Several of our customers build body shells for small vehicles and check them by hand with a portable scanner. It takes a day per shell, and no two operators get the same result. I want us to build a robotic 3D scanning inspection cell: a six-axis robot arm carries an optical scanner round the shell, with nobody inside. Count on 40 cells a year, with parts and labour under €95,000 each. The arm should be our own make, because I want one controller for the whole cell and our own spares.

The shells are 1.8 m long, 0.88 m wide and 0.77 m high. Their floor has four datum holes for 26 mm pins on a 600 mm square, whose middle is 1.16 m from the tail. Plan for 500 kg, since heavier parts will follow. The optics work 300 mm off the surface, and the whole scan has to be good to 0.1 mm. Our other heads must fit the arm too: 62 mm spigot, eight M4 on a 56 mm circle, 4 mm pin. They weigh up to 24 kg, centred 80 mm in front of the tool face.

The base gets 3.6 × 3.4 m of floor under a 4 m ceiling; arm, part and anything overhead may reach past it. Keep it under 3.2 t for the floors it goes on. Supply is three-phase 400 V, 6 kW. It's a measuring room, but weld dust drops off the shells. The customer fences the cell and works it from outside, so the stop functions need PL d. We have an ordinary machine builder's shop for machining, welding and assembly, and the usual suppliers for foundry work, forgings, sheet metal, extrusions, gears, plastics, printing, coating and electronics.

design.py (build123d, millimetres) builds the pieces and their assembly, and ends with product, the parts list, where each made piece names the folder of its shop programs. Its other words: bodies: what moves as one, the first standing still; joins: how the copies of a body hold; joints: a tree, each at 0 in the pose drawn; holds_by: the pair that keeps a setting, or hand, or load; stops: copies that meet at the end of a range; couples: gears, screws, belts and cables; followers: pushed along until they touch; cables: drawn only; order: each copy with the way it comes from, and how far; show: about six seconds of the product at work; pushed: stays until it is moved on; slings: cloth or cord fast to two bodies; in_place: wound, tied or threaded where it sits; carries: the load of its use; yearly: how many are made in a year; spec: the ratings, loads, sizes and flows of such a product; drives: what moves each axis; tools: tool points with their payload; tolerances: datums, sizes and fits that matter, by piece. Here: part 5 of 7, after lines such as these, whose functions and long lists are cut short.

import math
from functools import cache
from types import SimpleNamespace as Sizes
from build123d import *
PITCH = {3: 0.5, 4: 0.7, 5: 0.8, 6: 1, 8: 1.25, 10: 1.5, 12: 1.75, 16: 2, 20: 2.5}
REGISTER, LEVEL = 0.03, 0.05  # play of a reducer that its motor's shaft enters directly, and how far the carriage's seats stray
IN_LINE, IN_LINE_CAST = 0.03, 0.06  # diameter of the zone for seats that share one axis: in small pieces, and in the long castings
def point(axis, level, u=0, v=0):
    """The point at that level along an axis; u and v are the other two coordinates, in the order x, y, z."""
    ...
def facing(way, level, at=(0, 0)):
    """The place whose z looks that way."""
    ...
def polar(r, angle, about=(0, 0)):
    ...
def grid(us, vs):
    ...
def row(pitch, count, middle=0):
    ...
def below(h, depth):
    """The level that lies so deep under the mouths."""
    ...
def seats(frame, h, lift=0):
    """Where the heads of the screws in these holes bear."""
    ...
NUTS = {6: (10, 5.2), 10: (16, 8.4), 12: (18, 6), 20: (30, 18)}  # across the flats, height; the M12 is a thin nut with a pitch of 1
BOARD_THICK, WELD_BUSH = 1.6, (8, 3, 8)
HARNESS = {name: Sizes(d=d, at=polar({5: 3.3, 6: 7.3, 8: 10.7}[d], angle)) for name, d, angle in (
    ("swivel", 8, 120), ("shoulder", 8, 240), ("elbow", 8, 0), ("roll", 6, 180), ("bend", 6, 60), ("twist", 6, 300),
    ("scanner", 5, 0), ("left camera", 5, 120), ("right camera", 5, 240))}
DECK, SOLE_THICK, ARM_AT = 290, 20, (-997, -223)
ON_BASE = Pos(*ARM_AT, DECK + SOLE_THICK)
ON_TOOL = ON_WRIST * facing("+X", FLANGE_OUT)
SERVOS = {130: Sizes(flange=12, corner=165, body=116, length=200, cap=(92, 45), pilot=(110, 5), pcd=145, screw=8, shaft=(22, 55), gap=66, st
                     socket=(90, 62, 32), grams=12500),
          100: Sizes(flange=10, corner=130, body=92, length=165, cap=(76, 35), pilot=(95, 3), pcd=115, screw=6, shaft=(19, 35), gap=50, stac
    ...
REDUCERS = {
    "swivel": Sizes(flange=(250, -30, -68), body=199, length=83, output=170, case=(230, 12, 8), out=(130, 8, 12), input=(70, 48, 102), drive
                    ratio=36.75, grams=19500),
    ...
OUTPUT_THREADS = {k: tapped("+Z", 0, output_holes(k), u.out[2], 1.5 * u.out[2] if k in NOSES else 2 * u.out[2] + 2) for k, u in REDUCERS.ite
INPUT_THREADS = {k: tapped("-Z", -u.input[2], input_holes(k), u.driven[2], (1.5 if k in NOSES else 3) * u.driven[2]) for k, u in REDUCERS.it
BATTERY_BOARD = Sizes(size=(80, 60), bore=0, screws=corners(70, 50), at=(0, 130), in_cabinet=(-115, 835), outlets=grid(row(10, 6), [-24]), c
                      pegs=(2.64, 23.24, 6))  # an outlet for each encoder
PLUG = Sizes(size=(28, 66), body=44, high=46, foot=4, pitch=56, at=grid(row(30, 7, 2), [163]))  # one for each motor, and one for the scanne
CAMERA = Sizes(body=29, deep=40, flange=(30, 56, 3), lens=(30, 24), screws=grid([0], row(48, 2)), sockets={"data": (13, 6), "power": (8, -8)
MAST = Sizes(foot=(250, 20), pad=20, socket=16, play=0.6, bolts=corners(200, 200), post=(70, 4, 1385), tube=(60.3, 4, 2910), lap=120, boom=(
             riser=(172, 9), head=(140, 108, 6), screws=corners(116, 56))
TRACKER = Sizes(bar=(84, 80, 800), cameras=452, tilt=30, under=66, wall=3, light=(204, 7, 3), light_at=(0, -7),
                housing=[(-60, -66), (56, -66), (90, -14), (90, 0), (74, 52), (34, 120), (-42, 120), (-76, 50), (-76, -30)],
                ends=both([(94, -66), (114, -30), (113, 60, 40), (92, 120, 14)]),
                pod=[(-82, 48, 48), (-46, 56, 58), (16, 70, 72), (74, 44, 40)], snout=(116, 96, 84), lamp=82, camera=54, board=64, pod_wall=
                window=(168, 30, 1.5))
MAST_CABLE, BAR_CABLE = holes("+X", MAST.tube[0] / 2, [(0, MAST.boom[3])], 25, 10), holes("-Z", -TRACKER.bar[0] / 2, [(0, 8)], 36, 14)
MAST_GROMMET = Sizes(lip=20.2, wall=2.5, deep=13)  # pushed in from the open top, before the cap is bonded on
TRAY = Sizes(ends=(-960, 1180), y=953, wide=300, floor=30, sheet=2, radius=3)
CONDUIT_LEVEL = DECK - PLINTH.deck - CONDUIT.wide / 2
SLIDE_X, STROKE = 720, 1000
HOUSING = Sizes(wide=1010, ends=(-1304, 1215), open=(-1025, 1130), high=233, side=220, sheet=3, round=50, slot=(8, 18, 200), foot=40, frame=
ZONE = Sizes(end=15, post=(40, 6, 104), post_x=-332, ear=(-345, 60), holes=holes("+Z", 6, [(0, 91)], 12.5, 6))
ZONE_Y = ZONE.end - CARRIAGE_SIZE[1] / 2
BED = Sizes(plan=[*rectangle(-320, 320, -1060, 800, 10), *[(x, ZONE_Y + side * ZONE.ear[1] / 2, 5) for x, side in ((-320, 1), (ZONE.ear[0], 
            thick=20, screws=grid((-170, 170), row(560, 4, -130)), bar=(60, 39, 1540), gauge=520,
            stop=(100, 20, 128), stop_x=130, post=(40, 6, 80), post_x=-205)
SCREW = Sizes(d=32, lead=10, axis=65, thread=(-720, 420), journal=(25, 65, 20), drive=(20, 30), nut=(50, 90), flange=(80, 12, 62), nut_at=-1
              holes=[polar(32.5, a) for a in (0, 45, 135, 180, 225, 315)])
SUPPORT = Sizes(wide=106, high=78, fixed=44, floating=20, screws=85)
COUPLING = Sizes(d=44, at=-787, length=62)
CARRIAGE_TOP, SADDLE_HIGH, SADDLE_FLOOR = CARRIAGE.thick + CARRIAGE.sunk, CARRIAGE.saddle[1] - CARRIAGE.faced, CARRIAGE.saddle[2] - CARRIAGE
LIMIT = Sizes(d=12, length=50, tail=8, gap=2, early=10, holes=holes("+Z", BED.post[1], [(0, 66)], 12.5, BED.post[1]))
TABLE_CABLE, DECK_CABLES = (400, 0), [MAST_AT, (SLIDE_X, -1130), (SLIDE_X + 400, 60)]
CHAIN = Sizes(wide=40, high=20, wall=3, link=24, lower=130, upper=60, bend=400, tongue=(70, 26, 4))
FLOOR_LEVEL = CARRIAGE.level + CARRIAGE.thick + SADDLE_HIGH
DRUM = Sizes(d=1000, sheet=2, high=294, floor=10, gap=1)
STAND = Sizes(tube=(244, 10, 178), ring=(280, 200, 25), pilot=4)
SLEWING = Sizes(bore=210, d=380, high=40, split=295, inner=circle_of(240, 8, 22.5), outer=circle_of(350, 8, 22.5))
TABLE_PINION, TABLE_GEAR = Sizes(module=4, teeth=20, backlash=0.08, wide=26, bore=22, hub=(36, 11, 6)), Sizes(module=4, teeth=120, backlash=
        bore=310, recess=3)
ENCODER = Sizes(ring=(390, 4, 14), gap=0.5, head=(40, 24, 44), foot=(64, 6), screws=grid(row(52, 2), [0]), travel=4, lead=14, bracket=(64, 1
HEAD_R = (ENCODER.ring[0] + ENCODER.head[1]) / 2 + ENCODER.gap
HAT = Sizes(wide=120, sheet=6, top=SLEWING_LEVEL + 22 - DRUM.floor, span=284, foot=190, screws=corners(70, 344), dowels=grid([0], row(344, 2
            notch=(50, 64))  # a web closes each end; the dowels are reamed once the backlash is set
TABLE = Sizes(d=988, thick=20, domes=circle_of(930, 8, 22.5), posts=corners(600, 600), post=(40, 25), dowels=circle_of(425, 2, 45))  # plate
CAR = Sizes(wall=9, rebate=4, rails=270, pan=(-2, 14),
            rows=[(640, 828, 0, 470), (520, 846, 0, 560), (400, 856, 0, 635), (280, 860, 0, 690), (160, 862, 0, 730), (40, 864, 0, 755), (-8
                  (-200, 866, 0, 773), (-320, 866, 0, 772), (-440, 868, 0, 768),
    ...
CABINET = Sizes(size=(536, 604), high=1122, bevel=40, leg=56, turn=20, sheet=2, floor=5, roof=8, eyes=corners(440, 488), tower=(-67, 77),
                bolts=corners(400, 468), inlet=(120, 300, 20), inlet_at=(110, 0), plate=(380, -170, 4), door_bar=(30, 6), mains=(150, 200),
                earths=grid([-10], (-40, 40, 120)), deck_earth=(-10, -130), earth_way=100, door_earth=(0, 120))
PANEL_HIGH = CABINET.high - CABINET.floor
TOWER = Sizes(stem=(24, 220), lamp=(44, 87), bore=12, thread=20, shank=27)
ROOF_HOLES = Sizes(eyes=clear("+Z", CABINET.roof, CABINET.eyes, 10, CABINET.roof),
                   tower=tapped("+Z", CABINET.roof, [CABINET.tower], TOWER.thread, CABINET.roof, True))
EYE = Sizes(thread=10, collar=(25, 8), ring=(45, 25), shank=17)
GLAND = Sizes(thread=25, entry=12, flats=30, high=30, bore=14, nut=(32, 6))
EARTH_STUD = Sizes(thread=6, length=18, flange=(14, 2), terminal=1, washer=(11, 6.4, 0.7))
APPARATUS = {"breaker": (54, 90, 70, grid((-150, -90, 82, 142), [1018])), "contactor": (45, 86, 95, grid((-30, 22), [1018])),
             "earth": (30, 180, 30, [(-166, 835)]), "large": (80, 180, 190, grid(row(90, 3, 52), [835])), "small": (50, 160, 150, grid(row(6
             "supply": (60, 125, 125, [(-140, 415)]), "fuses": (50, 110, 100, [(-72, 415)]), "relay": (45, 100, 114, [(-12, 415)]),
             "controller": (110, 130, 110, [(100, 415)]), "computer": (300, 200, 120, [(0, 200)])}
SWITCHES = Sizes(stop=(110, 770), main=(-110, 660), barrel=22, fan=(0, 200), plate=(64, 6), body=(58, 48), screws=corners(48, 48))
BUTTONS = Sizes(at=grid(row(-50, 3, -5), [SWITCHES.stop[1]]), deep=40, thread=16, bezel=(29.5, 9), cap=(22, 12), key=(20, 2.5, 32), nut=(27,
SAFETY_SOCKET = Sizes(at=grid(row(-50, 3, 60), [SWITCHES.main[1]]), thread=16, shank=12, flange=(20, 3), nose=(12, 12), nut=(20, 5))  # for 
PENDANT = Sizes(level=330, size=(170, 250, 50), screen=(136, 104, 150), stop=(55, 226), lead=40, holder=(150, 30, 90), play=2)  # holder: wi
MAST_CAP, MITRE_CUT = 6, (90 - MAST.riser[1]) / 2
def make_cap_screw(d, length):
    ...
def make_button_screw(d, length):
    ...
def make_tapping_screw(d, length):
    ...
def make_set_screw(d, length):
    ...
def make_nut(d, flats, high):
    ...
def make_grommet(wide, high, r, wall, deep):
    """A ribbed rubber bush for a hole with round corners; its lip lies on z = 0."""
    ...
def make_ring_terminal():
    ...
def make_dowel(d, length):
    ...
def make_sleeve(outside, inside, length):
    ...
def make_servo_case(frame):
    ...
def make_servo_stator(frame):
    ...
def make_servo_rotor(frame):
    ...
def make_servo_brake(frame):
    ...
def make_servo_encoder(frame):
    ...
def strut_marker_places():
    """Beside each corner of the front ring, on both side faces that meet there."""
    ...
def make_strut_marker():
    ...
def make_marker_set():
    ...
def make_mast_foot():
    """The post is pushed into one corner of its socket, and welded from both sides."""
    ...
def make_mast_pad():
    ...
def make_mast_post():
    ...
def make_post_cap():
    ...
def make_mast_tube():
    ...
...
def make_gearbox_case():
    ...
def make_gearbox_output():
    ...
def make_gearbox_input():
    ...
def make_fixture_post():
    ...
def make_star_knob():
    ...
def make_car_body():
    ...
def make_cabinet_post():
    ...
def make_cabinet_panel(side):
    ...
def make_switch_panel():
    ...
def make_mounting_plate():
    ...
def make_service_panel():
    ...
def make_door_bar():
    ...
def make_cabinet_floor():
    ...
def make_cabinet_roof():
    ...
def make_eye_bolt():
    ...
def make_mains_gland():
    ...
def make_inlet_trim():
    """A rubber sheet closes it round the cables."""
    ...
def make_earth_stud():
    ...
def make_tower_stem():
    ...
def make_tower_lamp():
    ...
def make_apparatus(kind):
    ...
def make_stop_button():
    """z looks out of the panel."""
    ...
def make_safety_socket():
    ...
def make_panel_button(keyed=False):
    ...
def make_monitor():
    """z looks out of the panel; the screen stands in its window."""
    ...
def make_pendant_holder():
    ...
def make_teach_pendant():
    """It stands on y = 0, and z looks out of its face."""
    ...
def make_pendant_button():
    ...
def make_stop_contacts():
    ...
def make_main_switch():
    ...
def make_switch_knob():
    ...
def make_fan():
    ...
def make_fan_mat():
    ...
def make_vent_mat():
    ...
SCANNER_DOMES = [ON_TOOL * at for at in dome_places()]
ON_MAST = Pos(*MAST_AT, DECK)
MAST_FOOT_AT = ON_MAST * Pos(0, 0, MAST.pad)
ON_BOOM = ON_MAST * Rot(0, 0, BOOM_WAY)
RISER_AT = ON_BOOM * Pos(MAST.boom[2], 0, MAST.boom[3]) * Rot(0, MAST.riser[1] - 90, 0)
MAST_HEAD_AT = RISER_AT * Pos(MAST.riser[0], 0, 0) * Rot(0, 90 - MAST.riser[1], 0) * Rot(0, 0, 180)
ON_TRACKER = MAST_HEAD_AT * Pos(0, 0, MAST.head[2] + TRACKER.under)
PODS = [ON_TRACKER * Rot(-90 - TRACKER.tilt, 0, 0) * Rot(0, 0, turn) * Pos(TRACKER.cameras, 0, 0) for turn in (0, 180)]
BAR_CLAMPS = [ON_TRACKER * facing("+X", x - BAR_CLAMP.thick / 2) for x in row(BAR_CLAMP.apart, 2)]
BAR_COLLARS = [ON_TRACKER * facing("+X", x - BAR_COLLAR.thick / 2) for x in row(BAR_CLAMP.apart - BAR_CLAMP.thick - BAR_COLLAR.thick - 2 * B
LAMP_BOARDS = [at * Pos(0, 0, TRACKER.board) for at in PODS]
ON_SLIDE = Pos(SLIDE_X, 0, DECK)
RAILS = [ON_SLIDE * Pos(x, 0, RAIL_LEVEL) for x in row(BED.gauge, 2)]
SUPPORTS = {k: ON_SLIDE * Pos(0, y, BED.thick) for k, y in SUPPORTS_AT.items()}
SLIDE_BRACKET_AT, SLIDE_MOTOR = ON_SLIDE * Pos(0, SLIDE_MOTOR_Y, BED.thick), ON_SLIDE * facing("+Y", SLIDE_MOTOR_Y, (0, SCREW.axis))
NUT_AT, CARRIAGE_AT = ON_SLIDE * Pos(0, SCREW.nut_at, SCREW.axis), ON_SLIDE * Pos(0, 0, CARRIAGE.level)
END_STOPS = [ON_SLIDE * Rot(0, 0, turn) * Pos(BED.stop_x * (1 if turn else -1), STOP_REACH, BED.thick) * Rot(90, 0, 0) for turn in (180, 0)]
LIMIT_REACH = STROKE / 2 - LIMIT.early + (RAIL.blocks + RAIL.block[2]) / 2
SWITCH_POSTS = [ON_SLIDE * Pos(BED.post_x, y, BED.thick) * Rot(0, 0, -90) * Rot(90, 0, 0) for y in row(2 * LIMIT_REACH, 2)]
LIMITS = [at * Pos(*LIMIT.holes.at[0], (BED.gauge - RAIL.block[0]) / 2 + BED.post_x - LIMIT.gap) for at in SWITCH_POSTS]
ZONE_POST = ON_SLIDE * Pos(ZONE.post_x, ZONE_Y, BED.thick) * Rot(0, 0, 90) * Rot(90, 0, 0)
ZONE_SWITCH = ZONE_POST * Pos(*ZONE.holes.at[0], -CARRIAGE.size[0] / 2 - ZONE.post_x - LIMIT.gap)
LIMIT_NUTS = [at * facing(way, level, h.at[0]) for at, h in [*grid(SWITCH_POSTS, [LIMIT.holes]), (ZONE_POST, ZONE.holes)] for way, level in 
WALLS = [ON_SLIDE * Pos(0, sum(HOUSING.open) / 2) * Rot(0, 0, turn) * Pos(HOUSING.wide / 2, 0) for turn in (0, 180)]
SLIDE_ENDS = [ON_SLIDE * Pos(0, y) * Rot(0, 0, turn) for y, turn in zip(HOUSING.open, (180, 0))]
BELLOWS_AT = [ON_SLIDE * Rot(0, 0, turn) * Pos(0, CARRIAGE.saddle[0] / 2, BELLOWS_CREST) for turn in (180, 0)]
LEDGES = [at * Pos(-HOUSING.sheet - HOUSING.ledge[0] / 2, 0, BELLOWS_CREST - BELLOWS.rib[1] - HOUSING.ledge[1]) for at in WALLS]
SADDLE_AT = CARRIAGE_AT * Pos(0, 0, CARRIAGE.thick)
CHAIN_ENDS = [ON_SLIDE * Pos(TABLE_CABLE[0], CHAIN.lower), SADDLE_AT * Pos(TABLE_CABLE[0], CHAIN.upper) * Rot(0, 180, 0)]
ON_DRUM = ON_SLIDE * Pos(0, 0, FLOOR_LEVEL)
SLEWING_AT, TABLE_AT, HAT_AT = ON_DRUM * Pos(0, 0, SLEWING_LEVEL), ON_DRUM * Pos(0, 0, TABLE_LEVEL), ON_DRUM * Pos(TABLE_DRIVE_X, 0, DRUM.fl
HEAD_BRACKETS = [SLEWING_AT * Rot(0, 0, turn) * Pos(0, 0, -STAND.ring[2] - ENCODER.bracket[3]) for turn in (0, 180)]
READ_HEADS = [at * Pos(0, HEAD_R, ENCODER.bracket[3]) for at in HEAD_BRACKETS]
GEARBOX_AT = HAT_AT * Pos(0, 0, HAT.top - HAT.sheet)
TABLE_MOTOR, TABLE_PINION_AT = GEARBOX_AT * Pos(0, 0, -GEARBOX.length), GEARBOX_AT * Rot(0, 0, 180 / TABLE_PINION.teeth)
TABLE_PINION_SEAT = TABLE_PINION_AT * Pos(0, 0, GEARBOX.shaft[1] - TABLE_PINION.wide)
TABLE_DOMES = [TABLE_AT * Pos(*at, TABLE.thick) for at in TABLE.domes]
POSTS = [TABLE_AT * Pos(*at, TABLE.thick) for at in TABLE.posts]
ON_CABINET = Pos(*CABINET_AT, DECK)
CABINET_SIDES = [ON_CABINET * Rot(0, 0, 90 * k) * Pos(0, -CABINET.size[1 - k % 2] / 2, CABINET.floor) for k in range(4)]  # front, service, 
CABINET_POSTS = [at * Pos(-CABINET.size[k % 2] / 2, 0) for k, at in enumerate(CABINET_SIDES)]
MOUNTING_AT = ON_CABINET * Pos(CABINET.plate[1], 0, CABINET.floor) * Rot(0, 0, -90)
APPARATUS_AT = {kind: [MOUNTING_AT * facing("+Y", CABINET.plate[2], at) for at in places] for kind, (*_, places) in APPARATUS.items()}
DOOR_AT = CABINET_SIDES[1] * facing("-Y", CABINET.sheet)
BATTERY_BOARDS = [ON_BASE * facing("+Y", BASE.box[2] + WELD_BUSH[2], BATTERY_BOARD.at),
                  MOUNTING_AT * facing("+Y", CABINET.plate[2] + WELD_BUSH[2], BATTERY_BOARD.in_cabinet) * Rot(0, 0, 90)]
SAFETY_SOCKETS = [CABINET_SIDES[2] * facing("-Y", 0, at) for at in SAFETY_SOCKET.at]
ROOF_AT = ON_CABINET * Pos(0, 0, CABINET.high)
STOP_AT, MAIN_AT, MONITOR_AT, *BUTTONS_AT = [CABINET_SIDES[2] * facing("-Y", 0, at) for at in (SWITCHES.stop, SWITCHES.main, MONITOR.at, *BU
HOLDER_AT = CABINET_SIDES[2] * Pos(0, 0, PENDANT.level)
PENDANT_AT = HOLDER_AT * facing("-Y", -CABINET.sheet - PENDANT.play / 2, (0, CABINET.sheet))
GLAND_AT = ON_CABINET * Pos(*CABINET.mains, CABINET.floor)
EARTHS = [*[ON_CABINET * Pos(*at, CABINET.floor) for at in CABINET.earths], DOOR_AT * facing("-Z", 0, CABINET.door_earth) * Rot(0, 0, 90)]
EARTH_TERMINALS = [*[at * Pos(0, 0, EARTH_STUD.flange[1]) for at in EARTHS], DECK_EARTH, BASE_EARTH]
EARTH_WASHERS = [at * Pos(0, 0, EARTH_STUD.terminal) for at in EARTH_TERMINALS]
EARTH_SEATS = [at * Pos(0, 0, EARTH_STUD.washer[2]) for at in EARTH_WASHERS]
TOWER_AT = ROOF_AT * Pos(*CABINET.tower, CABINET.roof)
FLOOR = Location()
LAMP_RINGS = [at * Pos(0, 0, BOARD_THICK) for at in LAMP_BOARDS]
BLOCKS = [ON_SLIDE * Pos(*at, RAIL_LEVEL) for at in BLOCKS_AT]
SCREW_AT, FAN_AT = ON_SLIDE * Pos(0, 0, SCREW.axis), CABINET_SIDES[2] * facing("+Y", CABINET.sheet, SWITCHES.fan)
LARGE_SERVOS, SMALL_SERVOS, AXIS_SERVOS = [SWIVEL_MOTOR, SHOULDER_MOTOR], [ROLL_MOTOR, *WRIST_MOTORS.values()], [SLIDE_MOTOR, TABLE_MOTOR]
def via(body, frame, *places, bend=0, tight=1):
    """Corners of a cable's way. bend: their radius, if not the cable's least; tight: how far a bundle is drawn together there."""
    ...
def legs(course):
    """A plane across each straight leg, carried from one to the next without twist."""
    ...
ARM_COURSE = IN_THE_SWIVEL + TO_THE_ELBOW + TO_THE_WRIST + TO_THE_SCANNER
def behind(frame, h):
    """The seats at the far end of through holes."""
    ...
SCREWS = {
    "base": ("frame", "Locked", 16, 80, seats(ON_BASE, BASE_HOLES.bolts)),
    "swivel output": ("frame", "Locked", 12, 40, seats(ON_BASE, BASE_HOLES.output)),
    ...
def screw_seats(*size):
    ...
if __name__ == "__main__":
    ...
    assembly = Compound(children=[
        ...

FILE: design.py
        *[at * make_marker_set() for at in SCANNER_DOMES + TABLE_DOMES],  # Marker set
        *[ON_TOOL * at * make_strut_marker() for at in strut_marker_places()],  # Strut marker
        ON_MAST * make_mast_pad(),  # Mast pad-1
        MAST_FOOT_AT * make_mast_foot(),  # Mast foot-1
        ON_MAST * make_mast_post(),  # Mast post-1
        ON_MAST * Pos(0, 0, MAST.post[2] - MAST_CAP) * make_post_cap(),  # Post cap-1
        ON_BOOM * make_mast_tube(),  # Mast tube-1
        ON_BOOM * Pos(0, 0, MAST.tube[2] - MAST_CAP) * make_mast_cap(),  # Mast cap-1
        ON_BOOM * facing("-X", MAST_GROMMET.lip, MAST_CABLE.at[0]) * make_grommet(MAST_CABLE.d, MAST_CABLE.d, MAST_CABLE.d / 2, MAST_GROMMET.wall, MAST_GROMMET.deep),  # Mast grommet-1
        ON_BOOM * Pos(0, 0, MAST.boom[3]) * make_boom(),  # Boom-1
        RISER_AT * make_riser(),  # Riser-1
        MAST_HEAD_AT * make_mast_head(),  # Mast head-1
        *[at * make_bar_clamp() for at in BAR_CLAMPS],  # Bar clamp
        *[at * make_bar_collar() for at in BAR_COLLARS],  # Bar collar
        ON_TRACKER * make_tracker_housing(),  # Tracker housing-1
        ON_TRACKER * make_tracker_bar(),  # Tracker bar-1
        ON_TRACKER * facing("+Y", 88, TRACKER.light_at) * make_light_strip(),  # Light strip-1
        *[at * make_camera_pod() for at in PODS],  # Camera pod
        *[at * make_lamp_board() for at in LAMP_BOARDS],  # Lamp board
        *[at * make_lamp_ring() for at in LAMP_RINGS],  # Lamp ring
        ON_SLIDE * make_slide_bed(),  # Slide bed-1
        *[at * Pos(0, 0, -BED.bar[1]) * make_rail_bar() for at in RAILS],  # Rail bar
        *[at * make_end_stop() for at in END_STOPS],  # End stop
        *[at * make_switch_post() for at in SWITCH_POSTS],  # Switch post
        *[at * make_limit_switch() for at in LIMITS],  # Limit switch
        ZONE_POST * make_zone_post(),  # Zone post-1
        ZONE_SWITCH * make_limit_switch(),  # Zone switch-1
        *[at * make_nut(LIMIT.d, *NUTS[LIMIT.d]) for at in LIMIT_NUTS],  # Switch nut
        *[at * make_rail() for at in RAILS],  # Rail
        *[at * make_rail_block() for at in BLOCKS],  # Rail block
        SCREW_AT * make_ball_screw(),  # Ball screw-1
        NUT_AT * make_ball_nut(),  # Ball nut-1
        SUPPORTS["fixed"] * make_screw_support("fixed"),  # Fixed bearing unit-1
        SUPPORTS["floating"] * make_screw_support("floating"),  # Floating bearing unit-1
        SCREW_AT * facing("-Y", SCREW.thread[0] - SUPPORT.fixed) * make_screw_lock_nut(),  # Lock nut-1
        SCREW_AT * facing("-Y", COUPLING.at) * make_coupling(),  # Coupling-1
        SLIDE_BRACKET_AT * make_slide_motor_bracket(),  # Slide motor bracket-1
        *[at * make_servo_case(80) for at in AXIS_SERVOS],  # Table servo case
        *[at * make_servo_stator(80) for at in AXIS_SERVOS],  # Table servo stator
        *[at * make_servo_rotor(80) for at in AXIS_SERVOS],  # Table servo rotor
        *[at * make_servo_brake(80) for at in AXIS_SERVOS],  # Table servo brake
        *[at * make_servo_encoder(80) for at in AXIS_SERVOS],  # Table servo encoder
        NUT_AT * make_nut_block(),  # Nut block-1
        CARRIAGE_AT * make_carriage_plate(),  # Carriage plate-1
        SADDLE_AT * make_saddle(),  # Saddle-1
        *[at * make_chain_end() for at in CHAIN_ENDS],  # Chain end
        *[at * make_slide_wall() for at in WALLS],  # Slide wall
        *[at * make_bellows_ledge() for at in LEDGES],  # Bellows ledge
        SLIDE_ENDS[0] * make_slide_end(0),  # Front end-1
        SLIDE_ENDS[1] * make_slide_end(1),  # Back end-1
        SLIDE_ENDS[0] * Pos(0, 0, HOUSING.high) * make_slide_lid(0),  # Front lid-1
        SLIDE_ENDS[1] * Pos(0, 0, HOUSING.high) * make_slide_lid(1),  # Back lid-1
        *[at * facing("-Y", HOUSING.sheet, (0, HOUSING.high - HOUSING.frame)) * make_bellows_frame() for at in SLIDE_ENDS],  # Bellows frame
        BELLOWS_AT[0] * make_bellows(0),  # Front bellows-1
        BELLOWS_AT[1] * make_bellows(1),  # Back bellows-1
        ON_DRUM * make_drum_floor(),  # Drum floor-1
        ON_DRUM * make_drum(),  # Drum-1
        ON_DRUM * Pos(*TABLE_CABLE, DRUM.floor) * make_grommet(24, 24, 12, 3.5, 8),  # Drum grommet-1
        ON_DRUM * Pos(0, 0, DRUM.floor) * make_bearing_stand(),  # Bearing stand-1
        SLEWING_AT * Pos(0, 0, -STAND.ring[2]) * make_stand_ring(),  # Stand ring-1
        SLEWING_AT * make_slewing_ring(False),  # Table bearing inner ring-1
        SLEWING_AT * make_slewing_ring(True),  # Table bearing outer ring-1
        SLEWING_AT * Pos(0, 0, ENCODER.ring[1]) * make_scale_ring(),  # Scale ring-1
        *[at * make_head_bracket() for at in HEAD_BRACKETS],  # Head bracket
        *[at * make_read_head() for at in READ_HEADS],  # Read head
        HAT_AT * make_drive_bracket(),  # Drive bracket-1
        *[HAT_AT * facing("+X", x - HAT.sheet / 2) * make_drive_web() for x in row(HAT.wide - HAT.sheet, 2)],  # Drive web
        *[HAT_AT * Pos(*at, -DRUM.floor) * make_dowel(8, 16) for at in HAT.dowels],  # Bracket dowel
        GEARBOX_AT * make_gearbox_case(),  # Gearbox case-1
        GEARBOX_AT * make_gearbox_input(),  # Gearbox input-1
        TABLE_PINION_AT * make_gearbox_output(),  # Gearbox output-1
        TABLE_PINION_SEAT * make_table_pinion(),  # Table pinion-1
        SLEWING_AT * Pos(0, 0, SLEWING.high - TABLE_GEAR.recess) * make_table_gear(),  # Table gear-1
        TABLE_AT * make_table_plate(),  # Table plate-1
        *[TABLE_AT * Pos(*at, -15) * make_dowel(10, 30) for at in TABLE.dowels],  # Table dowel
        *[at * make_fixture_post() for at in POSTS],  # Fixture post
        TABLE_AT * Pos(0, 0, TABLE.thick + TABLE.post[1] - CAR.pan[0]) * make_car_body(),  # Car body-1
        *[at * Pos(0, 0, TABLE.post[1] + CAR.pan[1] - CAR.pan[0]) * make_star_knob() for at in POSTS],  # Star knob
        ON_CABINET * make_cabinet_floor(),  # Cabinet floor-1
        *[at * make_cabinet_post() for at in CABINET_POSTS],  # Cabinet post
        CABINET_SIDES[0] * make_cabinet_panel(0),  # Front panel-1
        CABINET_SIDES[3] * make_cabinet_panel(1),  # Side panel-1
        CABINET_SIDES[2] * make_switch_panel(),  # Switch panel-1
        DOOR_AT * make_service_panel(),  # Service panel-1
        *[DOOR_AT * Pos(0, v, -CABINET.door_bar[1]) * make_door_bar() for v in (20, PANEL_HIGH - 20)],  # Door bar
        MOUNTING_AT * make_mounting_plate(),  # Mounting plate-1
        ROOF_AT * make_cabinet_roof(),  # Cabinet roof-1
        *[at * make_eye_bolt() for at in seats(ROOF_AT, ROOF_HOLES.eyes)],  # Eye bolt
        *[at * make_nut(EYE.thread, *NUTS[EYE.thread]) for at in behind(ROOF_AT, ROOF_HOLES.eyes)],  # Eye nut
        ON_CABINET * Pos(*CABINET.inlet_at, CABINET.floor) * make_inlet_trim(),  # Inlet trim-1
        ON_CABINET * Pos(*CABINET.deck_earth, CABINET.floor) * make_grommet(CABINET.earth_way, CABINET.earth_way, CABINET.earth_way / 2, 3, CABINET.floor),  # Earth trim-1
        GLAND_AT * make_mains_gland(),  # Mains gland-1
        GLAND_AT * facing("-Z", -CABINET.floor) * make_nut(GLAND.thread, *GLAND.nut),  # Gland nut-1
        *[at * make_earth_stud() for at in EARTHS],  # Earth stud
        *[at * make_ring_terminal() for at in EARTH_TERMINALS],  # Earth terminal
        *[at * make_sleeve(*EARTH_STUD.washer) for at in EARTH_WASHERS],  # Earth washer
        *[at * make_nut(EARTH_STUD.thread, *NUTS[EARTH_STUD.thread]) for at in EARTH_SEATS[:4]],  # Earth nut
        TOWER_AT * make_tower_stem(),  # Tower stem-1
        TOWER_AT * facing("-Z", -CABINET.roof) * make_nut(TOWER.thread, *NUTS[TOWER.thread]),  # Tower nut-1
        TOWER_AT * Pos(0, 0, TOWER.stem[1]) * make_tower_lamp(),  # Yellow lamp-1
        TOWER_AT * Pos(0, 0, TOWER.stem[1] + TOWER.lamp[1]) * make_tower_lamp(),  # Green lamp-1
        TOWER_AT * Pos(0, 0, TOWER.stem[1] + 2 * TOWER.lamp[1]) * make_tower_lamp(),  # Red lamp-1
        *[at * make_apparatus("large") for at in APPARATUS_AT["large"]],  # Large servo drive
        *[at * make_apparatus("small") for at in APPARATUS_AT["small"]],  # Small servo drive
        APPARATUS_AT["supply"][0] * make_apparatus("supply"),  # Power supply-1
        APPARATUS_AT["relay"][0] * make_apparatus("relay"),  # Safety relay-1
        APPARATUS_AT["breaker"][0] * make_apparatus("breaker"),  # Circuit breaker-1
        APPARATUS_AT["breaker"][1] * make_apparatus("breaker"),  # Supply breaker-1
        APPARATUS_AT["breaker"][2] * make_apparatus("breaker"),  # Large drives breaker-1
        APPARATUS_AT["breaker"][3] * make_apparatus("breaker"),  # Small drives breaker-1
        APPARATUS_AT["fuses"][0] * make_apparatus("fuses"),  # Fuse module-1
        APPARATUS_AT["earth"][0] * make_apparatus("earth"),  # Earth bar-1
        *[at * make_apparatus("contactor") for at in APPARATUS_AT["contactor"]],  # Contactor
        APPARATUS_AT["controller"][0] * make_apparatus("controller"),  # Motion controller-1
        APPARATUS_AT["computer"][0] * make_apparatus("computer"),  # Computer-1
        STOP_AT * make_stop_button(),  # Emergency stop-1
        STOP_AT * facing("-Z", -CABINET.sheet) * make_sleeve(29, SWITCHES.barrel, 6),  # Stop ring-1
        STOP_AT * facing("-Z", -18) * make_stop_contacts(),  # Stop contacts-1
        BUTTONS_AT[0] * make_panel_button(),  # Reset button-1
        BUTTONS_AT[1] * make_panel_button(),  # Start button-1
        BUTTONS_AT[2] * make_panel_button(True),  # Mode switch-1
        *[at * facing("-Z", -CABINET.sheet) * make_nut(SWITCHES.barrel, *BUTTONS.nut) for at in BUTTONS_AT],  # Button nut
        MONITOR_AT * make_monitor(),  # Monitor-1
        HOLDER_AT * make_pendant_holder(),  # Pendant holder-1
        PENDANT_AT * make_teach_pendant(),  # Teach pendant-1
        PENDANT_AT * Pos(*PENDANT.stop, PENDANT.size[2]) * make_pendant_button(),  # Pendant button-1
        SAFETY_SOCKETS[0] * make_safety_socket(),  # Safety socket-1
        SAFETY_SOCKETS[1] * make_safety_socket(),  # Pendant socket-1
        SAFETY_SOCKETS[2] * make_safety_socket(),  # Network socket-1
        *[at * facing("-Z", -CABINET.sheet) * make_nut(SAFETY_SOCKET.thread, *SAFETY_SOCKET.nut) for at in SAFETY_SOCKETS],  # Socket nut
        MAIN_AT * make_main_switch(),  # Main switch-1
        MAIN_AT * make_switch_knob(),  # Switch knob-1
        FAN_AT * make_fan(),  # Fan-1
        CABINET_SIDES[2] * facing("-Y", 0, SWITCHES.fan) * make_fan_mat(),  # Fan mat-1
        DOOR_AT * Pos(0, 0, CABINET.sheet) * make_vent_mat(),  # Vent mat-1
        *[at * make_button_screw(4, 12) for at in screw_seats("Button", 4, 12)],  # Button screw M4x12

        *[at * make_button_screw(4, 16) for at in screw_seats("Button", 4, 16)],  # Button screw M4x16
        *[at * make_button_screw(5, 8) for at in screw_seats("Button", 5, 8)],  # Button screw M5x8
        *[at * make_button_screw(5, 12) for at in screw_seats("Button", 5, 12)],  # Button screw M5x12
        *[at * make_cap_screw(3, 8) for at in screw_seats("Cap", 3, 8)],  # Cap screw M3x8
        *[at * make_cap_screw(4, 8) for at in screw_seats("Cap", 4, 8)],  # Cap screw M4x8
        *[at * make_cap_screw(4, 10) for at in screw_seats("Cap", 4, 10)],  # Cap screw M4x10
        *[at * make_cap_screw(4, 16) for at in screw_seats("Cap", 4, 16)],  # Cap screw M4x16
        *[at * make_cap_screw(6, 10) for at in screw_seats("Cap", 6, 10)],  # Cap screw M6x10
        *[at * make_cap_screw(6, 30) for at in screw_seats("Cap", 6, 30)],  # Cap screw M6x30
        *[at * make_cap_screw(8, 12) for at in screw_seats("Cap", 8, 12)],  # Cap screw M8x12
        *[at * make_cap_screw(8, 25) for at in screw_seats("Cap", 8, 25)],  # Cap screw M8x25
        *[at * make_cap_screw(10, 16) for at in screw_seats("Cap", 10, 16)],  # Cap screw M10x16
        *[at * make_cap_screw(16, 40) for at in screw_seats("Cap", 16, 40)],  # Cap screw M16x40
        *[at * make_cap_screw(3, 8) for at in screw_seats("Locked", 3, 8)],  # Cap screw M3x8, thread lock
        *[at * make_cap_screw(3, 10) for at in screw_seats("Locked", 3, 10)],  # Cap screw M3x10, thread lock
        *[at * make_cap_screw(3, 12) for at in screw_seats("Locked", 3, 12)],  # Cap screw M3x12, thread lock
        *[at * make_cap_screw(3, 16) for at in screw_seats("Locked", 3, 16)],  # Cap screw M3x16, thread lock
        *[at * make_cap_screw(3, 25) for at in screw_seats("Locked", 3, 25)],  # Cap screw M3x25, thread lock
        *[at * make_cap_screw(4, 10) for at in screw_seats("Locked", 4, 10)],  # Cap screw M4x10, thread lock
        *[at * make_cap_screw(4, 12) for at in screw_seats("Locked", 4, 12)],  # Cap screw M4x12, thread lock
        *[at * make_cap_screw(4, 16) for at in screw_seats("Locked", 4, 16)],  # Cap screw M4x16, thread lock
        *[at * make_cap_screw(4, 16) for at in screw_seats("Patched", 4, 16)],  # Cap screw M4x16, nylon patch
        *[at * make_cap_screw(4, 25) for at in screw_seats("Locked", 4, 25)],  # Cap screw M4x25, thread lock
        *[at * make_cap_screw(5, 10) for at in screw_seats("Locked", 5, 10)],  # Cap screw M5x10, thread lock
        *[at * make_cap_screw(5, 12) for at in screw_seats("Locked", 5, 12)],  # Cap screw M5x12, thread lock
        *[at * make_cap_screw(5, 16) for at in screw_seats("Locked", 5, 16)],  # Cap screw M5x16, thread lock
        *[at * make_cap_screw(5, 20) for at in screw_seats("Locked", 5, 20)],  # Cap screw M5x20, thread lock
        *[at * make_cap_screw(5, 30) for at in screw_seats("Locked", 5, 30)],  # Cap screw M5x30, thread lock
        *[at * make_cap_screw(6, 12) for at in screw_seats("Locked", 6, 12)],  # Cap screw M6x12, thread lock
        *[at * make_cap_screw(6, 16) for at in screw_seats("Locked", 6, 16)],  # Cap screw M6x16, thread lock
        *[at * make_cap_screw(6, 20) for at in screw_seats("Locked", 6, 20)],  # Cap screw M6x20, thread lock
        *[at * make_cap_screw(6, 30) for at in screw_seats("Locked", 6, 30)],  # Cap screw M6x30, thread lock
        *[at * make_cap_screw(6, 70) for at in screw_seats("Locked", 6, 70)],  # Cap screw M6x70, thread lock
        *[at * make_cap_screw(8, 16) for at in screw_seats("Locked", 8, 16)],  # Cap screw M8x16, thread lock
        *[at * make_cap_screw(8, 25) for at in screw_seats("Locked", 8, 25)],  # Cap screw M8x25, thread lock
        *[at * make_cap_screw(8, 30) for at in screw_seats("Locked", 8, 30)],  # Cap screw M8x30, thread lock
        *[at * make_cap_screw(8, 35) for at in screw_seats("Locked", 8, 35)],  # Cap screw M8x35, thread lock
        *[at * make_cap_screw(8, 40) for at in screw_seats("Locked", 8, 40)],  # Cap screw M8x40, thread lock
        *[at * make_cap_screw(8, 45) for at in screw_seats("Locked", 8, 45)],  # Cap screw M8x45, thread lock
        *[at * make_cap_screw(10, 20) for at in screw_seats("Locked", 10, 20)],  # Cap screw M10x20, thread lock
        *[at * make_cap_screw(10, 30) for at in screw_seats("Locked", 10, 30)],  # Cap screw M10x30, thread lock
        *[at * make_cap_screw(10, 35) for at in screw_seats("Locked", 10, 35)],  # Cap screw M10x35, thread lock
        *[at * make_cap_screw(10, 45) for at in screw_seats("Locked", 10, 45)],  # Cap screw M10x45, thread lock
        *[at * make_cap_screw(10, 80) for at in screw_seats("Locked", 10, 80)],  # Cap screw M10x80, thread lock
        *[at * make_cap_screw(12, 40) for at in screw_seats("Locked", 12, 40)],  # Cap screw M12x40, thread lock
        *[at * make_cap_screw(12, 45) for at in screw_seats("Locked", 12, 45)],  # Cap screw M12x45, thread lock
        *[at * make_cap_screw(12, 50) for at in screw_seats("Locked", 12, 50)],  # Cap screw M12x50, thread lock
        *[at * make_cap_screw(16, 20) for at in screw_seats("Locked", 16, 20)],  # Cap screw M16x20, thread lock
        *[at * make_cap_screw(16, 80) for at in screw_seats("Locked", 16, 80)],  # Cap screw M16x80, thread lock
        *[at * make_button_screw(3, 6) for at in screw_seats("Locked button", 3, 6)],  # Button screw M3x6, thread lock
        *[at * make_button_screw(3, 16) for at in screw_seats("Locked button", 3, 16)],  # Button screw M3x16, thread lock
        *[at * make_button_screw(4, 10) for at in screw_seats("Locked button", 4, 10)],  # Button screw M4x10, thread lock
        *[at * make_set_screw(4, 6) for at in screw_seats("Set", 4, 6)],  # Set screw M4x6, thread lock
        *[at * make_set_screw(6, 6) for at in screw_seats("Set", 6, 6)],  # Set screw M6x6, thread lock
        *[at * make_set_screw(8, 8) for at in screw_seats("Set", 8, 8)],  # Set screw M8x8, thread lock
        *[at * make_tapping_screw(4.2, 19) for at in screw_seats("Tapping", 4.2, 19)],  # Tapping screw 4.2x19
    ])


def many(name, count=1, first=1):
    return [f"{name}-{k}" for k in range(first, first + count)]


def one(*names):
    return [f"{name}-1" for name in names]


def screw_name(kind, d, length):
    return f"{SCREW_KINDS[kind][0]} screw {'M' * (kind != 'Tapping')}{d}x{length}" + ", thread lock" * (kind in ("Locked", "Locked button", "Set")) + ", nylon patch" * (kind == "Patched")


def screws(group):
    """The copies that fasten one thing, each with its seat."""
    _, *size, places = SCREWS[group]
    before = list(SCREWS)[:list(SCREWS).index(group)]
    return dict(zip(many(screw_name(*size), len(places), 1 + sum(len(SCREWS[g][-1]) for g in before if list(SCREWS[g][1:-1]) == size)), places))


def spot(frame, at=(0, 0, 0)):
    return [round(v, 3) for v in (frame * Pos(*at)).position]


def aim(frame, way="+Z"):
    return [round(v, 6) for v in Plane(frame * facing(way, 0)).z_dir]


def threads(*sets):
    return [{"male": False, "d": h.d, "pitch": PITCH[h.d], "from": list(point(h.way, h.level, *at)), "to": list(point(h.way, below(h, h.depth), *at))}
            for h in sets for at in h.at]


def stud(d, a, b, pitch=None):
    return {"male": True, "d": d, "pitch": pitch or PITCH[d], "from": [0, 0, a], "to": [0, 0, b]}


def made(material, finish, *names, **more):
    return {name: {"folder": name.lower().replace(" ", "_"), "material": material, "finish": finish, **more} for name in names}


def bought(name, finish, material, grams, *tapped_holes, **more):
    return {"bought": name, "finish": finish, "material": material, "grams": round(grams, 1),
            **({"threads": threads(*tapped_holes)} if tapped_holes else {}), **more}


def servo_pieces(name, frame, rating, finish):
    title, grams = f"AC servo motor {rating}, 400 V, frame {frame}, with shaft seal, 24 V holding brake and absolute encoder", SERVOS[frame].grams
    return {f"{name} servo case": bought(title, finish, ALUMINIUM, 0.2 * grams),
            f"{name} servo stator": bought(title, "copper", "electrical steel M270-35A", 0.42 * grams),
            f"{name} servo rotor": bought(title, "steel", C45, 0.22 * grams), f"{name} servo brake": bought(title, "blackened steel", C45, 0.12 * grams),
            f"{name} servo encoder": bought(title, finish, ALUMINIUM, 0.04 * grams)}


def reducer_pieces(name, unit, title, finish="steel"):
    grams, case = REDUCERS[unit].grams, 0.3 if unit == "roll" else 0.42
    return {f"{name} reducer case": bought(title, finish, HARD, case * grams),
            f"{name} reducer output": bought(title, "steel", HARD, (0.94 - case) * grams, OUTPUT_THREADS[unit]),
            f"{name} reducer input": bought(title, "steel", HARD, 0.06 * grams, *([INPUT_THREADS[unit]] if unit in INPUT_THREADS else []))}


def still(servo, k=1):
    return [f"{servo} servo {part}-{k}" for part in ("case", "stator", "brake", "encoder")]


def servo(name, k=1):
    return [*still(name, k), f"{name} servo rotor-{k}"]


def reducer(name):
    return one(*[f"{name} reducer {part}" for part in ("case", "output", "input")])


def joined(how, firsts, seconds):
    """Pairs one by one, or each with the only copy of the other list."""
    count = max(len(firsts), len(seconds))
    return [[firsts[k % len(firsts)], seconds[k % len(seconds)], how] for k in range(count)]


def rings(*places):
    return [f"{place} O-ring-1" for place in places]


def hinge(name, on, moves, frame, way, span=None, pose=0):
    return {"name": name, "type": "hinge", "on": on, "moves": moves, "at": spot(frame), "axis": aim(frame, way),
            **({"range": [span[0] - pose, span[1] - pose]} if span else {})}


def shaft(name, on, frame, way="+Z"):
    return hinge(name, on, name, frame, way)


def geared(follows, drive, ratio, between, **more):
    return {"follows": follows, "drive": drive, "ratio": ratio, "between": one(*between), **more}


def drive(joint, motor, k, rated, peak, speed, **more):
    return {"joint": joint, "by": [f"{motor} servo stator-{k}", f"{motor} servo rotor-{k}"], "rated": rated, "peak": peak, "speed": speed,
            "brake": True, **more}


def put(copies, frame=FLOOR, way="+Z", travel=300, **more):
    return {"put": [copies] if isinstance(copies, str) else copies, "from": aim(frame, way), "travel": travel, **more}


def first(copies):
    return {"put": [copies] if isinstance(copies, str) else copies}


def fasten(*groups):
    """A step for each way that the screws of these groups point."""
    out = []
    for group in groups:
        ways = {}
        for name, seat in screws(group).items():
            ways.setdefault(tuple(aim(seat)), []).append(name)
        out += [{"put": names, "from": list(way), "travel": SCREWS[group][3] + 2} for way, names in ways.items()]
    return out


def from_the_side(group, frame, travel):
    """Screws on a circle about the frame's z that are brought in sideways, and then turned in."""
    outward = lambda seat: Plane(frame).to_local_coords(seat.position)
    return [{"put": [name], "path": [[v * (SCREWS[group][3] + 2) for v in aim(seat)],
                                     [v * travel for v in aim(frame * Rot(0, 0, math.degrees(math.atan2(outward(seat).Y, outward(seat).X))), "+X")]]}
                                     for name, seat in screws(group).items()]


def through_the_door(copies, *moves):
    """Into the cabinet, while its service panel is off."""
    return {"put": copies, "path": [*[list(move) for move in moves], [600, 0, 0]]}


def middle_of(h, aside=0):
    return list(point(h.way, below(h, h.depth / 2), *polar(aside, 90, h.at[0])))


def toleranced(face, *bores, in_line=(), zone=IN_LINE):
    """face: a point on the face where the piece seats. in_line: two seats that share one axis; the second is measured from the first, which is then the second datum."""
    close = [{"at": middle_of(h), "d": h.d, "size": "H7" if h.d == round(h.d) else "JS7", **more} for h, more in zip(in_line, ({}, {"position": zone}))]
    others = [{"at": middle_of(h), "d": h.d, "size": "H7" if h.d <= 100 else "H8", "position": 0.15} for h in bores]
    return {"general": "ISO 2768-mK", "datums": [list(face), middle_of(in_line[0], in_line[0].d / 2) if in_line else others[0]["at"]], "features": close + others}


def flat(face, *spots):
    """Faces that are cut flat and parallel to the first."""
    return {"general": "ISO 2768-mK", "datums": [list(face)], "features": [{"at": list(at), "place": LEVEL} for at in (face, *spots)]}


def group(name, *steps):
    return {"group": name, "steps": list(steps)}


def alongside(course, beside):
    """The corners of one cable in a bundle."""
    planes, out = legs(course), []
    for corner, a, b in zip(course, planes[:1] + planes, planes + planes[-1:]):
        shift = (a.x_dir * beside[0] + a.y_dir * beside[1]) * corner.tight
        turn = b.z_dir - a.z_dir * a.z_dir.dot(b.z_dir)
        inward = shift.dot(turn.normalized()) if turn.length > 0.01 else 0
        out += via(corner.body, FLOOR, corner.at + shift - a.z_dir * (shift.dot(b.z_dir) / (1 + a.z_dir.dot(b.z_dir))), bend=corner.bend and corner.bend - inward)
    return out


def cable(d, *courses, finish="black rubber"):
    """Straight from corner to corner, with bends of three diameters' radius or more."""
    course = [corner for corners in courses for corner in corners]
    runs = [b.at - a.at for a, b in zip(course, course[1:])]
    cuts = [0, *[max(c.bend, 3.05 * d) * math.tan(math.radians(a.get_angle(b)) / 2) for c, a, b in zip(course[1:], runs, runs[1:])], 0]
    share = [min(1, run.length / max(a + b, 1)) for run, a, b in zip(runs, cuts, cuts[1:])]
    places = [(course[0].body, course[0].at, runs[0])]
    for k, corner in enumerate(course[1:], 1):
        for run, side in zip(runs[k - 1:k + 1], (-1, 1)):
            at = corner.at + run.normalized() * (side * cuts[k] * min(share[k - 1:k + 1]))
            places += [(corner.body, at, run)] * ((at - places[-1][1]).length > 1.5 or corner is course[-1])
    return {"d": d, "finish": finish, "through": [[body, [round(v, 2) for v in at], [round(v, 4) for v in run.normalized()]] for body, at, run in places]}


def terminal(kind, k=0, level="lower", across=0):
    """On the mounting plate. level: a unit's upper or lower strip, or a height on its middle one."""
    _, high, deep, places = APPARATUS[kind]
    return places[k][0] + across, CABINET.plate[2] + deep + 10, places[k][1] + {"upper": high / 2 - 20, "lower": 20 - high / 2}.get(level, level)


def out_of(kind, *where, depth):
    u, v, z = terminal(kind, *where)
    return via("frame", MOUNTING_AT, (u, v, z), (u, depth, z))


def link(d, source, load, **more):
    """From unit to unit, in front of all that lies between."""
    low, top = sorted(terminal(*end)[2] for end in (source, load))
    depth = 18 + 3 * d + max(deep for _, high, deep, places in APPARATUS.values() if low - high / 2 < places[0][1] < top + high / 2)
    return cable(d, out_of(*source, depth=depth), out_of(*load, depth=depth)[::-1], **more)


def chain(d, units, level, apart=10):
    """Looped on from each drive to the next."""
    toward_it = lambda a, b: math.copysign(apart, terminal(*b)[0] - terminal(*a)[0]) * (1 if a[0] != b[0] else 0.3)
    return [link(d, (*a, level, toward_it(a, b)), (*b, level, toward_it(b, a))) for a, b in zip(units, units[1:])]


def down_the_cabinet(source, depth, level):
    """From a unit's terminals to that level under the deck."""
    return out_of(*source, depth=depth) + via("frame", MOUNTING_AT, (terminal(*source)[0], depth, level - MOUNTING_AT.position.Z))


def along_the_tray(source, depth, x):
    course = down_the_cabinet(source, depth, TRAY.floor + TRAY.sheet + 6)
    return course + via("frame", FLOOR, (x, *tuple(course[-1].at)[1:]))


def at_the_plug(name, y, level):
    """Into the underside of its connector."""
    k = list(HARNESS).index(name)
    x, z = PLUG.at[min(k, 6)]
    x += 8 * (k - 7) * (k > 5)
    return via("frame", ON_BASE, (x, y, z - PLUG.body / 2), (x, y, level), (0.55 * x, -150, level))


def to_the_base(name, source, depth):
    bundle = via("frame", FLOOR, (ARM_AT[0], 620, CONDUIT_LEVEL), (*ARM_AT, CONDUIT_LEVEL), bend=35) + via("frame", ON_BASE, (0, 0, 66), (0, -70, 66), bend=35)
    return cable(HARNESS[name].d, down_the_cabinet(source, depth, CONDUIT_LEVEL), alongside(bundle, HARNESS[name].at), at_the_plug(name, -232, 72)[::-1])


def up_the_arm(name, reach, *tail):
    """reach: the stretch of the harness's way at whose end it leaves the bundle."""
    return cable(HARNESS[name].d, at_the_plug(name, -212, 100), alongside(ARM_COURSE, HARNESS[name].at)[:[c is reach[-1] for c in ARM_COURSE].index(True) + 1], *tail)


def into_servo(body, frame, size, lead=30):
    """Straight into the end of its socket."""
    s = SERVOS[size]
    return via(body, frame, *[(*polar(s.socket[1] + out, s.socket[0]), -s.length - s.cap[1] / 2) for out in (lead, 0)])


def into_camera(body, frame, socket, lead=17):
    return via(body, frame, *[(0, CAMERA.sockets[socket][1], -CAMERA.deep - CAMERA.socket - out) for out in (lead, 0)])


def to_the_slide(source, depth, dx):
    """Along the tray and through two conduits, to the front end of the housing."""
    course = along_the_tray(source, depth, SLIDE_X + dx)
    return course + via("frame", FLOOR, *[(SLIDE_X + dx, y, CONDUIT_LEVEL) for y in (course[-1].at.Y, DECK_CABLES[1][1])])


def to_a_limit(k):
    """Along the bed beside the rail."""
    dx, x, y, z = 9 - 18 * k, BED.post_x + 12 - 5 * k, LIMIT_REACH * (2 * k - 1), BED.thick + 4
    return cable(4, to_the_slide(("controller", 0, "lower", 10 * k - 20), 270, dx),
                 via("frame", ON_SLIDE, (dx, DECK_CABLES[1][1], z + 4), (x, -1070, z), (x, y - 65, z), (-135, y, z)),
                 via("frame", LIMITS[k], *[(0, 0, -LIMIT.length - LIMIT.tail - out) for out in (35, 0)]))


def to_the_zone_switch():
    """On the deck, between bed and wall."""
    dx, x, y = -13, ZONE.post_x - 75, DECK_CABLES[1][1]
    return cable(4, to_the_slide(("relay", 0, "lower", 8), 270, dx), via("frame", ON_SLIDE, (dx, y, 20), (x, y + 30, 4), (x, ZONE_Y, 4)),
                 via("frame", ZONE_SWITCH, *[(0, 0, -LIMIT.length - LIMIT.tail - out) for out in (35, 0)]))


def to_the_table(d, beside, *tail):
    """From the table's drive, through the drag chain and up into the drum."""
    x, y = TABLE_CABLE[0] + beside, DECK_CABLES[2][1] - 8
    course = along_the_tray(("small", 4, "lower", beside), 270 + beside, SLIDE_X + x)
    return cable(d, course, via("frame", FLOOR, *[(SLIDE_X + x, v, CONDUIT_LEVEL) for v in (course[-1].at.Y, y)]),
                 via("frame", ON_SLIDE, (x, y, 22), (x, CHAIN.lower - 12, CHAIN.high / 2)), round_the_chain(x),
                 via("carriage", ON_SLIDE, (x, 0, FLOOR_LEVEL - SADDLE_HIGH - CHAIN.high / 2), (x, 0, FLOOR_LEVEL + 36)), *tail)


def to_a_read_head(k):
    side, out = 1 - 2 * k, ENCODER.head[1] / 2
    return to_the_table(4, 6.2 * side, via("carriage", ON_DRUM, (TABLE_CABLE[0] - 20, side * (HEAD_R + 45), 36), (0, side * (HEAD_R + 45), 36)),
                        via("carriage", READ_HEADS[k], (0, 45, ENCODER.lead), (0, out, ENCODER.lead)))


def round_the_chain(x=TABLE_CABLE[0]):
    low, high = CHAIN.high / 2, FLOOR_LEVEL - SADDLE_HIGH - CHAIN.high / 2
    r = (high - low) / 2
    return [corner for body, z in (("frame", low), ("carriage", high)) for corner in via(body, ON_SLIDE, (x, CHAIN.bend + r, z), bend=r)]


def into_the_mast(source, depth, beside):
    (_, _, length, level), bend = MAST.boom, 20
    bundle = [*via("frame", ON_MAST, (-60, -60, 50 - DECK), (0, 0, 50 - DECK), bend=30), *via("frame", ON_BOOM, (0, 0, level), (length, 0, level), bend=bend),
              *via("frame", RISER_AT, (MAST.riser[0] - 10, 0, 0), bend=bend), *via("frame", ON_TRACKER, (0, 0, 4 - TRACKER.under))]
    return along_the_tray(source, depth, TRAY.ends[1] + 40) + alongside(bundle, beside)


def to_a_pod(d, k, source, beside, *tail):
    course = into_the_mast(source, 285, beside)
    x, y, _ = Plane(ON_TRACKER).to_local_coords(course[-1].at)
    return cable(d, course, via("tracker", ON_TRACKER, (x, y, -15)), via("tracker", PODS[k], (-90, 0, 4 * d - 32)), *tail)


def from_an_outlet(board, k, out):
    return via("frame", BATTERY_BOARDS[board], *[(*BATTERY_BOARD.outlets[k], z) for z in (BOARD_THICK, out)])


def from_a_stud(k):
    """Out of a ring terminal."""
    return via("frame", EARTH_TERMINALS[k], (26.5, 0, 3.4), (42, 0, 7))


def from_the_panel(d, frame, back, load, depth):
    """From the back of a part in the switch panel."""
    u, _, z = Plane(MOUNTING_AT).to_local_coords(frame.position)
    return cable(d, via("frame", frame, (0, 0, -back), (0, 0, -back - 3 * d - 4)), via("frame", MOUNTING_AT, (u + back + 3 * d + 20, depth, z - 40)),
                 out_of(*load, depth=depth)[::-1])


EARTH_GREEN = "#8fb81c plastic"
DRIVES = [*grid(["small"], (4, 3, 2, 1, 0)), *grid(["large"], range(3))]
STEEL, SHEET, C45, HARD, ALUMINIUM = "mild steel S235", "steel DC01", "steel C45", "alloy steel 42CrMo4", "aluminium 6061-T6"
BLUE, BLACK, GREY, DARK, MAST_GREY, BLACK_PLASTIC = "#8fb0e6 paint", "#1c1c1c paint", "#8a8a8a paint", "#6e6e6e paint", "#777777 paint", "#161616 plastic"
RAIL_SET, BALL_SCREW, TABLE_BEARING = "profile rail guide size 30, 1520 long, with two blocks", "ball screw 32 x 10, ends machined, with flange nut and lock nut", "crossed roller bearing 210 x 380 x 40, sealed, with mounting holes"
PLANETARY, MITRE_PAIR, SIGNAL_TOWER = "planetary gearbox 90, 50:1, 90 N m", "mitre gear module 1.5, 30 teeth, hardened, bored", "signal tower 24 V 6 W, three LED tiers, on a pole"
STOP_BUTTON, MAIN_SWITCH = "emergency stop button 22 mm, turn to release, two NC contacts", "main switch 400 V 32 A, three poles, four-hole panel mount"
TEACH_PENDANT = "teach pendant 24 V 10 W with touch screen, Ethernet, three-position enabling switch, emergency stop button, and 8 m lead with plug"
SCREW_KINDS = {"Cap": ("Cap", "ISO4762 M"), "Locked": ("Cap", "ISO4762 M"), "Button": ("Button", "ISO7380 M"), "Locked button": ("Button", "ISO7380 M"),
               "Patched": ("Cap", "ISO4762 M"), "Set": ("Set", "ISO4026 M"), "Tapping": ("Tapping", "TAPPING ")}
DOME_COUNT, STRUT_MARKERS = len(SCANNER_DOMES), len(strut_marker_places())
MOVING = {
    "turret": [*one("Turret", "Cable sleeve", "Harness grommet", "Harness clip", "Swivel reducer case", "Shoulder reducer case"), *many("Stop pad", 2),
               *still("Large", 1), *still("Large", 2), *rings("Swivel", "Shoulder", "Swivel motor", "Shoulder motor")],
    "stop lever": ["Stop lever-1", "Stop pad-3", "Nose sleeve-1"],
    "swivel input": one("Swivel reducer input", "Swivel gear", "Swivel seal"),
    "swivel rotor": one("Large servo rotor", "Swivel pinion"),
    "shoulder rotor": ["Large servo rotor-2", "Shoulder reducer input-1"],
    "lower arm": [*one("Lower arm", "Arm cover", "Shoulder reducer output", "Elbow reducer output"), *many("Clamping grommet", 2), *many("Washer M12", 8),
                  *many("Washer M10", 8)],
    "elbow": [*one("Elbow housing", "Elbow reducer case", "Elbow motor flange", "Barrel cap", "Rear cover", "Port cap", "Roll collar", "Roll cable bush",
                   "Roll reducer case"), *one("Collar dowel", "Collar diamond pin"), "Clamping grommet-3", "Stop pad-4", *still("Elbow"), *still("Small", 1),
              *rings("Elbow", "Roll", "Elbow motor", "Roll motor")],
    "elbow rotor": one("Elbow servo rotor", "Elbow reducer input"),
    "roll input": one("Roll reducer input", "Roll gear", "Roll seal"),
    "roll rotor": one("Small servo rotor", "Roll pinion"),
    "forearm": [*one("Forearm", "Roll reducer output", "Roll hub", "Bend reducer case", "Bend belt", "Twist belt", "Side bearing outer ring", "Cable guide", "Fork grommet"),
                *many("Fork cover", 2), *many("Fork gasket", 2), *many("Motor plate", 2), *still("Small", 2), *still("Small", 3)],
    "bend input": one("Bend reducer input", "Bend pulley"),
    "bend rotor": ["Small servo rotor-2", "Flanged pulley-1"],
    "twist rotor": ["Small servo rotor-3", "Flanged pulley-2"],
    "wrist": [*one("Wrist body", "Wrist trunnion", "Bearing retainer", "Bend liner", "Liner elbow", "Twist seal", "Bend reducer output", "Twist reducer case",
                   "Side bearing inner ring"), *many("Shaft bearing outer ring", 2), *rings("Twist", "Trunnion")],
    "mitre shaft": [*one("Mitre shaft", "Shaft spacer", "Driving mitre gear", "Gear key", "Pulley key"), "Flanged pulley-3",
                    *many("Shaft bearing inner ring", 2)],
    "twist input": one("Twist reducer input", "Hollow mitre gear"),
    "tool": [*one("Twist reducer output", "Tool flange", "Twist liner", "Flange diamond pin", "Scanner neck", "Cage back", "Cage front", "Core shell",
                  "Scanner clip", "Optical beam", "Laser driver board"), *many("Strut marker", STRUT_MARKERS),
             *many("Camera", 2), *many("Line laser", 3), *many("Standoff", 4), *many("Marker dome", DOME_COUNT), *many("Marker set", DOME_COUNT)],
    "slide screw": one("Ball screw", "Lock nut", "Coupling", "Table servo rotor"),
    "carriage": [*one("Carriage plate", "Saddle", "Ball nut", "Nut block", "Drum floor", "Drum", "Drum grommet", "Bearing stand", "Stand ring",
                      "Table bearing inner ring", "Drive bracket", "Gearbox case"), "Cable grommet-4", "Chain end-2", *many("Rail block", 4),
                 *many("Drive web", 2), *many("Bracket dowel", 2), *many("Head bracket", 2), *many("Read head", 2), *still("Table", 2)],
    "table pinion": one("Gearbox output", "Table pinion"),
    "table rotor": ["Table servo rotor-2", "Gearbox input-1"],
    "table": [*one("Table bearing outer ring", "Scale ring", "Table gear", "Table plate", "Car body"), *many("Fixture post", 4), *many("Marker dome", 8, DOME_COUNT + 1),
              *many("Marker set", 8, DOME_COUNT + 1), *many("Table dowel", 2), *many("Star knob", 4)],
    "tracker": ["Tracker bar-1", *many("Bar collar", 2), *many("Camera pod", 2), *many("Camera", 2, 3), *many("Lamp board", 2), *many("Lamp ring", 2)],
}

product = {
    "name": "Robotic 3D scanning inspection cell",
    "yearly": 40,
    "pieces": {
        **made(STEEL, BLACK, "Side beam", "Joist", "Foot pad", "Arm deck", "Slide deck", "Long skirt", "Back skirt", "Short skirt", "Sole plate", "Mast pad",
               "Cable tray", "Conduit"),
        **made(STEEL, BLACK, "Lifting pad", folder="foot_pad"),
        **made("ductile iron", BLUE, "Base", "Turret"),
        **made("aluminium A356", BLUE, "Lower arm", "Elbow housing", "Forearm", "Wrist body"),
        **made(ALUMINIUM, BLUE, "Elbow motor flange", "Roll collar", "Port cap", "Barrel cap", "Fork cover"),
        **made(STEEL, BLUE, "Box lid"),
        **made("aluminium 5052-H32", BLUE, "Arm cover"),
        **made("PA12", BLUE, "Rear cover"),
        **made(ALUMINIUM, "aluminium", "Bend pulley", "Shaft spacer", "Optical beam", "Bar collar", "Nut block", "Slide motor bracket"),
        **made(ALUMINIUM, BLACK, "Scanner neck", "Bar clamp"),
        **made("aluminium A356", BLACK, "Cage back", "Cage front", "Core shell", "Camera pod"),
        **made("case-hardening steel 16MnCr5", "steel", "Swivel pinion", "Swivel gear", "Roll pinion", "Roll gear", "Table pinion"),
        **made(C45, "steel", "Roll hub", "Wrist trunnion", "Mitre shaft", "Tool flange", "Table gear", "Cable sleeve", "Roll cable bush", "Twist liner"),
        **made(C45, "blackened steel", "Fixture post"),
        **made(STEEL, BLUE, "Stop lever"),
        **made(STEEL, "zinc steel", "Motor plate", "Bearing retainer", "Drive bracket", "Drive web", "Nose sleeve"),
        **made("PA12", BLACK_PLASTIC, "Plinth corner", "Tracker housing"),
        **made("PA12", "white plastic", "Bend liner", "Liner elbow", "Cable guide"),
        **made("rubber NBR", "black rubber", "Fork gasket"),
        **made("ABS", BLACK_PLASTIC, "Marker dome"),
        **made("PA12", "#2a4fb8 plastic", "Lamp ring"),
        **made("FR4", "green", "Battery board", "Laser driver board", "Lamp board"),
        **made(STEEL, MAST_GREY, "Mast foot", "Mast post", "Post cap", "Mast tube", "Mast cap", "Boom", "Riser", "Mast head"),
        **made(STEEL, GREY, "Slide bed", "Rail bar", "End stop", "Switch post", "Zone post", "Head bracket", "Carriage plate", "Saddle", "Slide wall", "Bellows ledge", "Front end",
               "Back end", "Front lid", "Back lid", "Bellows frame", "Drum floor", "Drum", "Bearing stand", "Stand ring"),
        **made(ALUMINIUM, GREY, "Table plate"),
